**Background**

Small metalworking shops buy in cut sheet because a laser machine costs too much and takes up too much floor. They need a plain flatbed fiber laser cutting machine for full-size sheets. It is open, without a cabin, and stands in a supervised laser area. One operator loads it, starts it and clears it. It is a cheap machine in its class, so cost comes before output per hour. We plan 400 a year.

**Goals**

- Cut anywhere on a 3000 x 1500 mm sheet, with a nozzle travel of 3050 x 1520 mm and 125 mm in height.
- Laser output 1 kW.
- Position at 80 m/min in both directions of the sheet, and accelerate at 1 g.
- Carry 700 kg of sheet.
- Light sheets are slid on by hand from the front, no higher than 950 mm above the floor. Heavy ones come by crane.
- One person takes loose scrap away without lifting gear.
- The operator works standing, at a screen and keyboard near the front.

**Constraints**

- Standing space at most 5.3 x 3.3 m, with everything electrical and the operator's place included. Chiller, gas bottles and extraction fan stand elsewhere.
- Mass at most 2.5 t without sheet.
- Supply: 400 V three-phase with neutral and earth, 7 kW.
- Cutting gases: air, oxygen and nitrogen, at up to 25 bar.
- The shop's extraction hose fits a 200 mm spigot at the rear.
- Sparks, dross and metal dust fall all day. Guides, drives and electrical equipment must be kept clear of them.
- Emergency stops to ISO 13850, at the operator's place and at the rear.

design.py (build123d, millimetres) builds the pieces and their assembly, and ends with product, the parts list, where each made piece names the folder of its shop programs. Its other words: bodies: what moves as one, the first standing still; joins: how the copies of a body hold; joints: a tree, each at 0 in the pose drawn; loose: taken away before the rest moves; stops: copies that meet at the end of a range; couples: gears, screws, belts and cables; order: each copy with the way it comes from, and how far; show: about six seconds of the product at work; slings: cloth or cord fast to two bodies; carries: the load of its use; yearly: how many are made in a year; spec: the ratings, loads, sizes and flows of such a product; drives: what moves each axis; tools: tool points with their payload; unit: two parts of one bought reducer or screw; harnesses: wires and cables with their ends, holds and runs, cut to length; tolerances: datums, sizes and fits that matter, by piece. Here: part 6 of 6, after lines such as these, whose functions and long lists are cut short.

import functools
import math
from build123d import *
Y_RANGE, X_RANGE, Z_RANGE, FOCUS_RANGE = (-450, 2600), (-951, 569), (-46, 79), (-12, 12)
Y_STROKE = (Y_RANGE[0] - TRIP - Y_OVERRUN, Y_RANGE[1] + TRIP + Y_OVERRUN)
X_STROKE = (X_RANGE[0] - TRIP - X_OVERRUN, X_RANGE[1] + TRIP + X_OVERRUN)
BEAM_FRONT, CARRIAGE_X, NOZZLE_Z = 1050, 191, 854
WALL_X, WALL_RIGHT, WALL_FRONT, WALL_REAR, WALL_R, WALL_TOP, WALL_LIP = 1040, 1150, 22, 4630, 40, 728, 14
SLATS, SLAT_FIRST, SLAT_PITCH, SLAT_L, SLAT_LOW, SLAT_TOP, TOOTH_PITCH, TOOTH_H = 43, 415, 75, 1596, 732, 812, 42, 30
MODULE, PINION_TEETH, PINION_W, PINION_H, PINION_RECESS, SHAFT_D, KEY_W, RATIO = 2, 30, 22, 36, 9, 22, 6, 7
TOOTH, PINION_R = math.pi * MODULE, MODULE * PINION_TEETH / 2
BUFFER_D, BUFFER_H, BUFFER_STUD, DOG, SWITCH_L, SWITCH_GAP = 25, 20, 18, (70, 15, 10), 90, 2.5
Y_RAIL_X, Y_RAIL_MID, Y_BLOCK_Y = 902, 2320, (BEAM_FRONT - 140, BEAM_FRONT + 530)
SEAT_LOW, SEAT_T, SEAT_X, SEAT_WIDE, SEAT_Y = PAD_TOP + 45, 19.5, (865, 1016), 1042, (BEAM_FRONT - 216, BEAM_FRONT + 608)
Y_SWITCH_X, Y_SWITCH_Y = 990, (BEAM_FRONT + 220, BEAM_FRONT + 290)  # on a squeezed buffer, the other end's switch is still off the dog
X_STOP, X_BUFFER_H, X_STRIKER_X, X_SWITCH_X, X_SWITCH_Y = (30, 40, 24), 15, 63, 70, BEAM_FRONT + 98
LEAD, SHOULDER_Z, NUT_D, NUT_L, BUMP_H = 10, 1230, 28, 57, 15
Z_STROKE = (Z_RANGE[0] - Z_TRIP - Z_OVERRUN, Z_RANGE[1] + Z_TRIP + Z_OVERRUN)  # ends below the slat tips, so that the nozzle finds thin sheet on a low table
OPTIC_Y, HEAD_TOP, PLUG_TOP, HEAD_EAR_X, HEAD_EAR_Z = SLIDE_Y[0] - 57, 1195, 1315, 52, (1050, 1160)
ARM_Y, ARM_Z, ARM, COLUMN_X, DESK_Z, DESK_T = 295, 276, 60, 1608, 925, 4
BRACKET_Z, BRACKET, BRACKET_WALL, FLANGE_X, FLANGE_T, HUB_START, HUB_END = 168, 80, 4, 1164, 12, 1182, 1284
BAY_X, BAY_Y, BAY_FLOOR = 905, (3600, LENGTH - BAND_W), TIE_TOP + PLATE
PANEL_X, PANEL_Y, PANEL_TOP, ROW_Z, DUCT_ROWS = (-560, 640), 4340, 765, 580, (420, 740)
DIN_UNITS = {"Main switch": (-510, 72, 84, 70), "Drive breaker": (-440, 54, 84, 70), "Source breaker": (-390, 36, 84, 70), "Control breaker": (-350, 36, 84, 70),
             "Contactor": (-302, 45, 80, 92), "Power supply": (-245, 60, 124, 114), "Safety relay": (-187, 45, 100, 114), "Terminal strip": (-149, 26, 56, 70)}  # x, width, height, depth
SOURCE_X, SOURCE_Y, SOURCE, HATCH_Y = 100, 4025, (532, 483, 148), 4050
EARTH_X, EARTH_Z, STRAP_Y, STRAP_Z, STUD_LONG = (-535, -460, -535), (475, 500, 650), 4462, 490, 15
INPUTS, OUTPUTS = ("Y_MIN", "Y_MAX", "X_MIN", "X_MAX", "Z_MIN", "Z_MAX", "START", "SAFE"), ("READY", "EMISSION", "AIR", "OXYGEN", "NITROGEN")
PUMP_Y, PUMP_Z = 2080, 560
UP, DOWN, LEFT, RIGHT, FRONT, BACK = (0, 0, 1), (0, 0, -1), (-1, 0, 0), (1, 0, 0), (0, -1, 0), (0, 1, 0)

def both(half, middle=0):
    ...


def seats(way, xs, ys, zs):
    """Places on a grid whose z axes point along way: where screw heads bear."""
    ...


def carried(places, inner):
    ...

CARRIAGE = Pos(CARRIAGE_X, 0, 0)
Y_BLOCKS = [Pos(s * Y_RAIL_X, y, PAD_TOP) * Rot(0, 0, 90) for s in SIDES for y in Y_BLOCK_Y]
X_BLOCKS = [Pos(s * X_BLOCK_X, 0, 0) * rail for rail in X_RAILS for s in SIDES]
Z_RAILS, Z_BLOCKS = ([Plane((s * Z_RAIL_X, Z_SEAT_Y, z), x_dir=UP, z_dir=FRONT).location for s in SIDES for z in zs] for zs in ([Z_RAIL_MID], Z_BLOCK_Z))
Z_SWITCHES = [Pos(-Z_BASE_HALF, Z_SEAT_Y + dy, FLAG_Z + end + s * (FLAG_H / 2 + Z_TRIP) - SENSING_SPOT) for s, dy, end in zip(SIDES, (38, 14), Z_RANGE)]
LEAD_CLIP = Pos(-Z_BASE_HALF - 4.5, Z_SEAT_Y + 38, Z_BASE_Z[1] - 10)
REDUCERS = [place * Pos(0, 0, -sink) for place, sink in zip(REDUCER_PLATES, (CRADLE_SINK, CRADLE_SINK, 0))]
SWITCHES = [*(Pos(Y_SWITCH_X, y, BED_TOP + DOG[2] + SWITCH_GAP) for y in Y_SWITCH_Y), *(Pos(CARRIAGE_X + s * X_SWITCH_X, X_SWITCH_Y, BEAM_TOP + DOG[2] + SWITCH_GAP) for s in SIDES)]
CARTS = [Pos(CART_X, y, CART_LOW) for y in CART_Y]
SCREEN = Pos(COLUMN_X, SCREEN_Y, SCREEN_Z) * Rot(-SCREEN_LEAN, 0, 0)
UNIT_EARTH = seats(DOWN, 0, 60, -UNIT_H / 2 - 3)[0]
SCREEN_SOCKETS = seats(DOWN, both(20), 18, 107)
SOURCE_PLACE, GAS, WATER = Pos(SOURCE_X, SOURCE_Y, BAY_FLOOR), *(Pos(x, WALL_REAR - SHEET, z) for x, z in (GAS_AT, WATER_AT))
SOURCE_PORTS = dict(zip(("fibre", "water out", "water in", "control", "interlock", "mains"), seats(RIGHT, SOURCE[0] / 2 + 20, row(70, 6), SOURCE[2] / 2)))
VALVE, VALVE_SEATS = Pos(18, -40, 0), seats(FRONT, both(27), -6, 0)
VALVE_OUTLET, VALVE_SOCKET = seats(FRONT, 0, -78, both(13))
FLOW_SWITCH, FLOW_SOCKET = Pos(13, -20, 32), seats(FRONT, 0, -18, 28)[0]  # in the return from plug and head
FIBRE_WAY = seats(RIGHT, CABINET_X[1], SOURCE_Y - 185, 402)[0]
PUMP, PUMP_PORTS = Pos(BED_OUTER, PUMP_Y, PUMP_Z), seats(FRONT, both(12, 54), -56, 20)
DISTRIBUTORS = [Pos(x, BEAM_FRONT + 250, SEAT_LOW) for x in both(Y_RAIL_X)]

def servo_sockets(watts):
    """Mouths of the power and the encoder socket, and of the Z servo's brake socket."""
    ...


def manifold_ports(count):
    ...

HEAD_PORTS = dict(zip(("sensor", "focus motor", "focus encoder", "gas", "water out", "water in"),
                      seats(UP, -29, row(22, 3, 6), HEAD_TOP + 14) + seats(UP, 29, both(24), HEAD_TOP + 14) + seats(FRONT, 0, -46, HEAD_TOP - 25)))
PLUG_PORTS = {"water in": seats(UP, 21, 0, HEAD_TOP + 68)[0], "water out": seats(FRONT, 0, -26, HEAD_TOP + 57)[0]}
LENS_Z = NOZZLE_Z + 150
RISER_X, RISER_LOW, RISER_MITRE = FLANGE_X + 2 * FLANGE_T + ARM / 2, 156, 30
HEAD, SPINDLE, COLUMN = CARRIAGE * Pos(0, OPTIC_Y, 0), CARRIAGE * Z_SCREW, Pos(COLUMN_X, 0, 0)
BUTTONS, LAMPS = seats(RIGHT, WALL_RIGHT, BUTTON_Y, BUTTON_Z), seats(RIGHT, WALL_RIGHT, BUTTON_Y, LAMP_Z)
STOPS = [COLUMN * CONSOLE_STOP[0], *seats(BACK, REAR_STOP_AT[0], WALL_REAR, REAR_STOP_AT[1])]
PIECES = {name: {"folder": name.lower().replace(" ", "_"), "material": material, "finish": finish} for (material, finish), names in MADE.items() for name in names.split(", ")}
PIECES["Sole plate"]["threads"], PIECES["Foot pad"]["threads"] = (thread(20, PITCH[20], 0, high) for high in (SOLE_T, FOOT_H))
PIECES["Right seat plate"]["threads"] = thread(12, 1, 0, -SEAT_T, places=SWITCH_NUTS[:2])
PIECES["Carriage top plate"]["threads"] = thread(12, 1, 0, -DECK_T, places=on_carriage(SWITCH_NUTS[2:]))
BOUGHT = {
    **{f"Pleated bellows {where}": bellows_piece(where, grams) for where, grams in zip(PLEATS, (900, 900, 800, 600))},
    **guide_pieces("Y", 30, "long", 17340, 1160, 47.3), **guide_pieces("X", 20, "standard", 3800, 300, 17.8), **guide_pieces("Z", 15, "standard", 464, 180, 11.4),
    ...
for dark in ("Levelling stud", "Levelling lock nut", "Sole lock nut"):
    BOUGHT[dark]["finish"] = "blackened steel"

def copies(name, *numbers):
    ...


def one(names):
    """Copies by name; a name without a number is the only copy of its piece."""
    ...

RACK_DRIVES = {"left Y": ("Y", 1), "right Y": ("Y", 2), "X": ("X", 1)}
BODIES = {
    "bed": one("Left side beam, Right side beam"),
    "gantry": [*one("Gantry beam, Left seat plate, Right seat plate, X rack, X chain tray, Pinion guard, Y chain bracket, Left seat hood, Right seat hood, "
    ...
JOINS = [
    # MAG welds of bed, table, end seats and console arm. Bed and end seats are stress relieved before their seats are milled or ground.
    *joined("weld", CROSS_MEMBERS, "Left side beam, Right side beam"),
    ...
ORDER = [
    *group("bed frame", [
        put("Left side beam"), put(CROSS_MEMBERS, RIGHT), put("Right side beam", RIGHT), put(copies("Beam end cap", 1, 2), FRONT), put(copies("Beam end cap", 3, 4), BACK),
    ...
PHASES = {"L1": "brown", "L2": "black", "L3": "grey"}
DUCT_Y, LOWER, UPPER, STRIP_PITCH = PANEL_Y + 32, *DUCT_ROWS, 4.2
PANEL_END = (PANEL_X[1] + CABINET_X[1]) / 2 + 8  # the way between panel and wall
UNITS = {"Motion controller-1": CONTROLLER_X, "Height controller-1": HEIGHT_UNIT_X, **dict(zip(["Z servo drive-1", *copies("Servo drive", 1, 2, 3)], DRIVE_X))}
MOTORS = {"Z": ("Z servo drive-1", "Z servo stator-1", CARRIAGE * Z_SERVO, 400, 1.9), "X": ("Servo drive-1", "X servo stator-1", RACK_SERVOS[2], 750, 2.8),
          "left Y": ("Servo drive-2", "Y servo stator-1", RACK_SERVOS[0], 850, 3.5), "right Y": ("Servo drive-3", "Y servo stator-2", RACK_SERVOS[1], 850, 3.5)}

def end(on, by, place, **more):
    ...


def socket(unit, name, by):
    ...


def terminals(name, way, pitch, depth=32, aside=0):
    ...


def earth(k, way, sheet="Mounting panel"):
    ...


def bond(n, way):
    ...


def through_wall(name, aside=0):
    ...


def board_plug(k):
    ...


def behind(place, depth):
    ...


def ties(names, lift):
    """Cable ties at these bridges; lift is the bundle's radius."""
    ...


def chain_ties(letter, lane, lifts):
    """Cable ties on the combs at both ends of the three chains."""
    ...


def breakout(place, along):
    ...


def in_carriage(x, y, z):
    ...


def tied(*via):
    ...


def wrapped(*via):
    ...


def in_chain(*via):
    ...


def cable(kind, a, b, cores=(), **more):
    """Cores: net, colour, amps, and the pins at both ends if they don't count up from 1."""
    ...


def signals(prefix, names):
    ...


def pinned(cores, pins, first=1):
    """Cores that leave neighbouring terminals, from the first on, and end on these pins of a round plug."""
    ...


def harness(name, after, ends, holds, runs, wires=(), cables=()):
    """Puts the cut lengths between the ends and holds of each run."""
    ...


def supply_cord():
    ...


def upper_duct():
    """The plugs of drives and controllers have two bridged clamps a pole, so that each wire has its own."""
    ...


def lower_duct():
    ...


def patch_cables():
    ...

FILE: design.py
def axis_cables():
    ends, cables = {"bed earth": earth(4, RIGHT, "Bay floor"), "gantry earth": bond(3, FRONT), "onward earth": bond(4, LEFT), "carriage earth": bond(5, FRONT)}, []
    head = {"sensor": ("auxiliary", "M8 4", "M8 4", "4x0.25", "12V 0V gap touch"), "focus motor": ("motor", "pluggable 5.08 4", "M12 4", "4x0.5", "U V W frame"),
            "focus encoder": ("encoder", "D-sub 9", "M12 8", "8x0.25", "5V 0V A+ A- B+ B- limit alarm")}
    for name, (mouth, near, far, size, cores) in head.items():
        ends |= {name: socket("Height controller-1", mouth, near), f"head {name}": end("Cutting head-1", far, HEAD * HEAD_PORTS[name])}
        cables.append(cable(f"{size} screened chain cable", name, f"head {name}", signals(name, cores)))
    for name, (drive, motor, place, watts, amps) in MOTORS.items():
        power, encoder, *brake = carried([place], servo_sockets(watts))
        angled = {"exit": BACK} if name == "X" else {}
        ends |= {f"{name} drive": socket(drive, "motor", "pluggable 7.62 4"), f"{name} feedback": socket(drive, "encoder", "D-sub 9"),
                 f"{name} motor": end(motor, "M17 4", power, **angled), f"{name} encoder": end(motor, "M12 8", encoder, **angled)}
        cores = [*((f"{name} {phase}", colour, amps) for phase, colour in zip("UVW", PHASES.values())), ("PE", "green-yellow", 0)]
        cables += [cable("4x1 screened chain cable", f"{name} drive", f"{name} motor", cores),
                   cable("6x0.25 screened chain cable", f"{name} feedback", f"{name} encoder", signals(name, "5V 0V data+ data- cell+ cell-"))]
        if brake:
            ends |= {"brake output": socket(drive, "auxiliary", "pluggable 3.81 2"), "brake": end(motor, "M8 3", brake[0], exit=RIGHT)}
            cables.append(cable("2x0.5 chain cable", "brake output", "brake", pinned([("brake +", "red", 0.3), ("brake -", "white", 0.3)], (1, 3))))
    switches = zip(copies("Limit switch", 1, 2, 3, 4) + copies("Z limit switch", 1, 2), carried(SWITCHES, [Pos(0, 0, SWITCH_L + 5)]) + carried(carried([CARRIAGE], Z_SWITCHES), [Pos(-5, 0, 15)]))
    for k, (net, (switch, place)) in enumerate(zip(INPUTS, switches)):
        ends |= {net: end(switch, "lead", place), f"{net[0]} limits": board_plug(2 + k // 2)}
        cables.append(cable("3x0.14 chain cable", f"{net[0]} limits", net, [(n, colour, 0.02, 3 * (k % 2) + pin, pin) for pin, (n, colour) in enumerate((("+24V", "brown"), (net, "black"), ("GND", "blue")), 1)]))
    for n, (hand, port, distributor) in enumerate(zip(("left", "right"), PUMP_PORTS, DISTRIBUTORS), 1):
        ends |= {f"{hand} pump": end("Oil pump-1", "fitting", PUMP * port), f"{hand} oil": end(f"Oil distributor-{n}", "fitting", distributor * Pos(0, 0, SEAT_T + 4), after="@gantry")}
        cables.append(cable("PA12 hose 4x2.5", f"{hand} pump", f"{hand} oil", d=4))
    holds = {**ties("f1", 6), **ties("f2 l1 l2 l3", 9), **ties("f3", 12), **ties("f4 a8", 15), **ties("f5 a2 a3 a4 a5", 17), **chain_ties("a", -1, (17, 13, 7)),
             "a1": breakout((PANEL_END, *through_wall("axes")[1:]), RIGHT),
             "carriage": breakout(in_carriage(40, 290, 1400), FRONT), "Z base": {"by": "Cable clip-1", "at": tuple((CARRIAGE * LEAD_CLIP).position), "along": UP, "after": "Cable clip-1"}}
    runs = [*((f"{axis} limits", "f1") for axis in "YXZ"), *((name, "f2") for name in head), ("bed earth", "f2"), ("brake output", "f3"),
            *((f"{name} {part}", tie) for name, tie in zip(MOTORS, ("f3", "f4", "f5", "a1")) for part in ("drive", "feedback")),
            ("f1", "f2", "f3", "f4", "f5", "a1"), wrapped("a1", (800, PANEL_Y + 90, 372), "a2", "a3", "a4", "a5", (965, 1740, 370), "a6"), in_chain("a6", "a7"),
            wrapped("a7", (1090, BEAM_FRONT + 235, 880), (1020, BEAM_FRONT + 228, 1060), "a8"), tied("a8", "a9"), in_chain("a9", "a10"), ("a10", in_carriage(15, 372, 1388), "carriage"),
            *(("a7", (1060, BEAM_FRONT + 250, 850), (1020, BEAM_FRONT + 250, z), f"right Y {part}") for part, z in (("motor", 940), ("encoder", 975))),
            *(("a7", (1050, y, 830), (1015, y, 850), net) for net, y in zip(INPUTS, Y_SWITCH_Y)), ("a8", "l1", "l2", "l3"),
            *((f"{hand} pump", (1074, PUMP_Y - 150, 480), "a6") for hand in ("left", "right")),
            ("a7", (1050, BEAM_FRONT + 262, 860), (960, BEAM_FRONT + 255, 885), "right oil"), ("l3", (-Y_RAIL_X, BEAM_FRONT + 250, 960), "left oil"),
            *(("l3", (-935, BEAM_FRONT + 245, z), f"left Y {part}") for part, z in (("motor", 1000), ("encoder", 1015))),
            *(("a7", (1050, BEAM_FRONT + 300, 835), (1010, BEAM_FRONT + 300, 850), (x, BEAM_FRONT + y, 825), name) for name, x, y in (("gantry earth", 935, 265), ("onward earth", 890, 330))),
            ("carriage", in_carriage(75, 135, 1230), "carriage earth"), ("carriage", in_carriage(75, 60, 1395), "brake"),
            ("carriage", "X motor"), ("carriage", "X encoder"), *(("carriage", in_carriage(68, 140, z), f"Z {part}") for part, z in (("motor", 1415), ("encoder", 1450))),
            *(("carriage", in_carriage(x, 130, 1290), net) for net, x in zip(INPUTS[2:], both(X_SWITCH_X))),
            ("carriage", in_carriage(-70, 150, 1355), in_carriage(-70, -20, 1345), "Z base"), ("Z base", "Z_MIN"), ("Z base", "Z_MAX"),
            ("carriage", in_carriage(-18, 205, 1320), "a11"), in_chain("a11", "a12"), *(("a12", f"head {name}") for name in head)]
    wires = [["PE", f"{a} earth.1", f"{b} earth.1", "4 mm2 flex green-yellow"] for a, b in (("bed", "gantry"), ("onward", "carriage"))]
    return harness("Axis cables", "Earth screw-5", ends, holds, runs, wires, cables)


def beam_line():
    """The cooling water passes the fibre's plug and then the head."""
    back, supply = carried([WATER], manifold_ports(4)[2:])
    hoses = {"gas": ("Proportional valve-1", GAS * VALVE * VALVE_OUTLET, "Cutting head-1", HEAD_PORTS, "braided oxygen hose 10x6 for 40 bar", 10),
             "water in": ("Water manifold-1", supply, "Fibre plug-1", PLUG_PORTS, "PU hose 6x4", 6), "water out": ("Water manifold-1", back, "Cutting head-1", HEAD_PORTS, "PU hose 6x4", 6)}
    ends = {"source": end("Laser source-1", "lead", SOURCE_PLACE * SOURCE_PORTS["fibre"]), "plug": end("Fibre plug-1", "lead", HEAD * Pos(0, 0, PLUG_TOP - 40))}
    for name, (near, place, far, ports, _, _) in hoses.items():
        ends |= {name: end(near, "fitting", place), f"head {name}": end(far, "fitting", HEAD * ports[name])}
    runs = [*((name, (785, 4250, 480), "b1") for name in hoses), ("source", tuple(FIBRE_WAY.position), (810, 3690, 385), "b3"), tied("b1", "b3", "b4", "b5", (950, 1670, 366), "b6"), in_chain("b6", "b7"),
            wrapped("b7", (1128, BEAM_FRONT + 235, 900), (1020, BEAM_FRONT + 265, 1065), "b8"), tied("b8", "b9"), in_chain("b9", "b10"),
            tied("b10", in_carriage(40, 415, 1372), in_carriage(84, 380, 1285), in_carriage(50, 262, 1205), "b11"), in_chain("b11", "b12"), ("b12", "plug"), *(("b12", f"head {name}") for name in hoses)]
    return harness("Beam line", "Fibre plug-1", ends, ties("b3 b4 b5 b8", 12) | ties("b1", 10) | chain_ties("b", 1, (12, 12, 12)), runs,
                   cables=[cable("armoured laser fibre for chains", "source", "plug", d=7), *(cable(kind, name, f"head {name}", d=d) for name, (*_, kind, d) in hoses.items())])


def water_hoses():
    link = harness("Head water link", "Fibre plug-1", {"plug": end("Fibre plug-1", "fitting", HEAD * PLUG_PORTS["water out"]), "head": end("Cutting head-1", "fitting", HEAD * HEAD_PORTS["water in"])},
                   {}, [("plug", "head")], cables=[cable("PU hose 6x4", "plug", "head", d=6)])
    return [link, *(harness(f"Source {name}", "@rear panel", {"manifold": end("Water manifold-1", "fitting", WATER * port), "source": end("Laser source-1", "fitting", SOURCE_PLACE * SOURCE_PORTS[name])},
                            {}, [("manifold", (770 - 2 * aside, SOURCE_Y + 40, 475), through_wall("water", aside), "source")], cables=[cable("PU hose 12x9", "manifold", "source", d=12)])
                    for name, port, aside in zip(("water in", "water out"), manifold_ports(4), (8, -8)))]


def earth_straps():
    straps = {"Panel strap": ("@electrical panel", 4, earth(0, BACK, "Bay floor"), earth(3, FRONT)), "Table strap": ("Earth screw-2", 4, bond(1, LEFT), bond(2, DOWN))}
    for k, sheet in enumerate(("Left bay cover", "Rear panel", "Right bay cover"), 1):
        bed, cover = earth(k, RIGHT, "Bay floor"), earth(0, DOWN, sheet)
        straps[f"{sheet} strap"] = ("@electrical panel", 4, bed, cover, (cover["at"][0], WALL_REAR - 40, STRAP_Z - 85))
    for k, (unit, x) in enumerate(list(UNITS.items())[1:], 4):
        case = {"on": unit, "by": "ring M5", "at": tuple((Pos(x, PANEL_Y, ROW_Z) * UNIT_EARTH).position), "out": LEFT, "row": DOWN}
        straps[f"Unit strap {k - 3}"] = ("Terminal board-1", 10, earth(k, LEFT), case)
    return [harness(name, after, {"bed": bed, "sheet": sheet}, {}, [("bed", *via, "sheet")], [["PE", "bed.1", "sheet.1", f"{size} mm2 flex green-yellow"]])
            for name, (after, size, bed, sheet, *via) in straps.items()]


def control_cables():
    front = dict(zip(("reset", "start", "ready", "emission"), zip(one("Reset button, Start button, Pilot lamp-1, Pilot lamp-2"), BUTTONS + LAMPS, (40, 40, 25, 25))))
    ends = {"supply": end("Power supply-1", "pluggable 5.08 2", seats(DOWN, DIN_UNITS["Power supply"][0], PANEL_Y + 82, ROW_Z - 62)[0], row=RIGHT),
            "relay": end("Safety relay-1", "pluggable 3.81 4", seats(BACK, DIN_UNITS["Safety relay"][0], PANEL_Y + DIN_UNITS["Safety relay"][3], ROW_Z - 22)[0], row=UP),
            "strip": terminals("Terminal strip", DOWN, STRIP_PITCH) | {"after": "Terminal board-1"}, "process": socket("Motion controller-1", "auxiliary", "pluggable 3.81 8"),
            "pressure": end("Proportional valve-1", "M12 5", GAS * VALVE * VALVE_SOCKET), "flow": end("Flow switch-1", "M8 4", WATER * FLOW_SWITCH * FLOW_SOCKET),
            "network": socket("Motion controller-1", "motor", "RJ45"), "command": socket("Motion controller-1", "encoder", "D-sub 9"), "board": board_plug(5),
            **{name: end("Laser source-1", by, SOURCE_PLACE * SOURCE_PORTS[name]) for name, by in (("control", "M12 8"), ("interlock", "M12 4"))},
            **{name: end(copy, "lead", behind(place, depth)) for name, (copy, place, depth) in front.items()},
            "stop": end("Emergency stop-1", "lead", behind(STOPS[0], 40)),
            **{name: end("Panel computer-1", by, SCREEN * place, row=RIGHT) for (name, by), place in zip((("screen power", "M12 4"), ("screen network", "RJ45")), SCREEN_SOCKETS)}}
    for name in ("screen power", "screen network"):
        ends[name]["fitted_in_place"] = True
    holds = {**ties("d1 d2 d3 d4 c1 c2 c3 c4 c5 c6 c7", 10), "neck": breakout((COLUMN_X, ARM_Y, DESK_Z - 40), UP), "corner": breakout((1060, 330, 600), FRONT)}
    arm = [(1075, ARM_Y + 40, 400), (1075, ARM_Y, 300), (1090, ARM_Y, 185), (FLANGE_X, ARM_Y, BRACKET_Z), (RISER_X, ARM_Y, 225), (HUB_END, ARM_Y, ARM_Z),
           (COLUMN_X - 70, ARM_Y, ARM_Z), (COLUMN_X, ARM_Y, ARM_Z + 70)]
    runs = [("supply", "d1"), ("relay", "d1"), ("strip", "d1"), ("network", "d2"), ("command", "d2"), ("process", "d2"), ("board", "d3"),
            tied("d1", "d2", "d3", "d4", through_wall("controls"), "c1", "c2", "c3", "c4", "c5", (800, 1500, 365), "c6", "c7"),
            *(("d4", (PANEL_END, PANEL_Y - 20, BAY_FLOOR + 25), name) for name in ("control", "interlock")),
            *(("d4", through_wall("controls"), (810, PANEL_Y + 50, z), name) for name, z in (("pressure", 520), ("flow", 470))),
            wrapped("c7", *arm, "neck"), ("neck", "stop"), ("neck", "screen power"), ("neck", "screen network"), tied("c7", "corner"), *(("corner", name) for name in front)]
    cables = [cable("2x0.75 cable", "supply", "screen power", pinned([("+24V", "brown", 1.9), ("GND", "blue", 1.9)], (1, 3))), cable("Cat6", "network", "screen network", d=5.5),
              cable("4x0.5 cable", "strip", "stop", [(f"stop {channel} {leg}", colour, 0.05) for channel, leg, colour in zip("AABB", ("link", "return") * 2, ("white", "brown", "green", "yellow"))]),
              cable("6x0.25 screened cable", "command", "control", signals("laser", "power+ power- pulse+ pulse- enable+ enable-")),
              cable("2x0.5 cable", "strip", "reset", [(*core, k + 4, k) for k, core in enumerate(signals("reset", "link return"), 1)]),
              cable("4x0.5 cable", "relay", "interlock", signals("interlock", "A1 A2 B1 B2")), cable("5x0.25 screened cable", "process", "pressure", pinned(signals("gas", "24V 0V set actual common"), (1, 3, 4, 5, 2))),
              cable("3x0.25 cable", "process", "flow", pinned(signals("water", "24V 0V flows"), (1, 3, 4), first=6)),
              *(cable("2x0.25 cable", "board", name, [("+24V", "brown", 0.02, 1 if name == "start" else 5, 1), (name.upper(), "white", 0.02, pin, 2)]) for pin, name in enumerate(list(front)[1:], 2))]
    return harness("Control cables", "@console", ends, holds, runs, cables=cables)


HARNESSES = [lower_duct(), *patch_cables(), axis_cables(), supply_cord(), upper_duct(), beam_line(), *water_hoses(), control_cables(), *earth_straps()]


def slide(name, on, moves, place, axis, travel):
    return {"name": name, "type": "slide", "on": on, "moves": moves, "at": tuple(place.position), "axis": axis, "range": travel}


def shaft(name, on, place):
    return {"name": name, "type": "hinge", "on": on, "moves": name, "at": tuple(place.position), "axis": UP}


PINION_TURN = math.degrees(1 / PINION_R)  # degrees a millimetre
CUT_Z = SLAT_TOP + 4 + 1 - NOZZLE_Z  # nozzle 1 above a 4 mm sheet

product = {
    "name": "Fiber laser cutting machine 3015, open gantry",
    "yearly": 400,
    "pieces": {**PIECES, **BOUGHT},
    "bodies": BODIES,
    "joins": JOINS,
    "joints": [slide("Y", "bed", "gantry", Y_BLOCKS[2], BACK, Y_STROKE), slide("X", "gantry", "carriage", CARRIAGE * X_BLOCKS[0], RIGHT, X_STROKE),
               slide("Z", "carriage", "slide", CARRIAGE * Z_BLOCKS[0], UP, Z_STROKE), slide("focus", "slide", "lens", HEAD * Pos(0, 0, LENS_Z), UP, FOCUS_RANGE),
               shaft("Z screw", "carriage", SPINDLE * Pos(0, 0, SHOULDER_Z)),
               *(shaft(f"{name} {part}", on, place) for name, on, place in zip(RACK_DRIVES, ("gantry", "gantry", "carriage"), REDUCERS) for part in ("pinion", "rotor")),
               *({**slide(f"cart {n}", "bed", f"cart {n}", place, LEFT, (0, 1200)), "loose": True} for n, place in enumerate(CARTS, 1))],
    "stops": [{"joint": joint, "at": end, "between": one(pair)} for joint, ends, pairs in (
        ("Y", Y_STROKE, ("Y striker-3, Buffer-3", "Y striker-4, Buffer-4")), ("X", X_STROKE, ("Buffer-5, X stop block-1", "Buffer-6, X stop block-2")),
        ("Z", Z_STROKE, ("Ball nut, Buffer ring-1", "Ball nut, Buffer ring-2")), ("focus", FOCUS_RANGE, ("Focus lens, Cutting head",) * 2)) for end, pair in zip(ends, pairs)],
    "couples": [*({"follows": f"{name} pinion", "drive": axis, "ratio": hand * PINION_TURN, "between": [f"Pinion-{k + 1}", f"{axis} rack-{n}"]}
                  for k, (hand, (name, (axis, n))) in enumerate(zip((-1, 1, 1), RACK_DRIVES.items()))),
                *({"follows": f"{name} rotor", "drive": f"{name} pinion", "ratio": RATIO, "between": [f"{axis} reducer input-{n}", f"{axis} reducer output-{n}"], "unit": True}
                  for name, (axis, n) in RACK_DRIVES.items()),
                {"follows": "Z screw", "drive": "Z", "ratio": -360 / LEAD, "between": one("Ball screw, Ball nut"), "unit": True}],
    # Y has two servos that run as one. The right one is named and the figures are those of the pair; the rated force holds to half the speed
    "drives": [{"joint": "Y", "by": one("Y servo stator-2, Y servo rotor-2"), "rated": 2400, "peak": 6300, "speed": 1333},
               {"joint": "X", "by": one("X servo stator, X servo rotor"), "rated": 530, "peak": 1590, "speed": 1333},
               {"joint": "Z", "by": one("Z servo stator, Z servo rotor"), "rated": 715, "peak": 2150, "speed": 500, "brake": True},
               {"joint": "focus", "by": one("Cutting head, Focus lens"), "rated": 20, "peak": 40, "speed": 100}],
    "tools": [{"on": "Nozzle-1", "at": (CARRIAGE_X, OPTIC_Y, NOZZLE_Z), "payload_kg": 0.5}],
    "slings": [*([copy, "bed", "gantry"] for copy in copies("Pleated bellows Y front", 1, 2) + copies("Pleated bellows Y rear", 1, 2)),
               *([copy, "gantry", "carriage"] for copy in one("Pleated bellows X left, Pleated bellows X right"))],
    "harnesses": HARNESSES,
    # Dowel holes are drilled through both pieces, and then reamed each to its size.
    "tolerances": {"together": [["Gantry beam", "Beam saddle"], ["Carriage top plate", "Carriage apron"], ["Carriage apron", "Z base"]]},
    "order": ORDER,
    "show": [{"move": {"Y": 1550, "X": -300, "Z": 45}, "seconds": 1.6}, {"move": {"Z": CUT_Z, "focus": -8}, "seconds": 0.4},
             {"move": {"X": 480}, "seconds": 1.2}, {"move": {"Y": 1050}, "seconds": 0.8}, {"move": {"X": -300}, "seconds": 1.2}, {"move": {"Y": 1550}, "seconds": 0.8},
             {"move": {"Z": 45, "focus": 5}, "seconds": 0.4}, {"move": {"Y": 0, "X": 0, "Z": 0, "focus": 0}, "seconds": 1.6}],
    "carries": [{"on": copies("Slat", *range(1, 41)), "newtons": 7000}],
    "spec": {"grams": 2200000, "volts": 400, "watts": 7000},
}
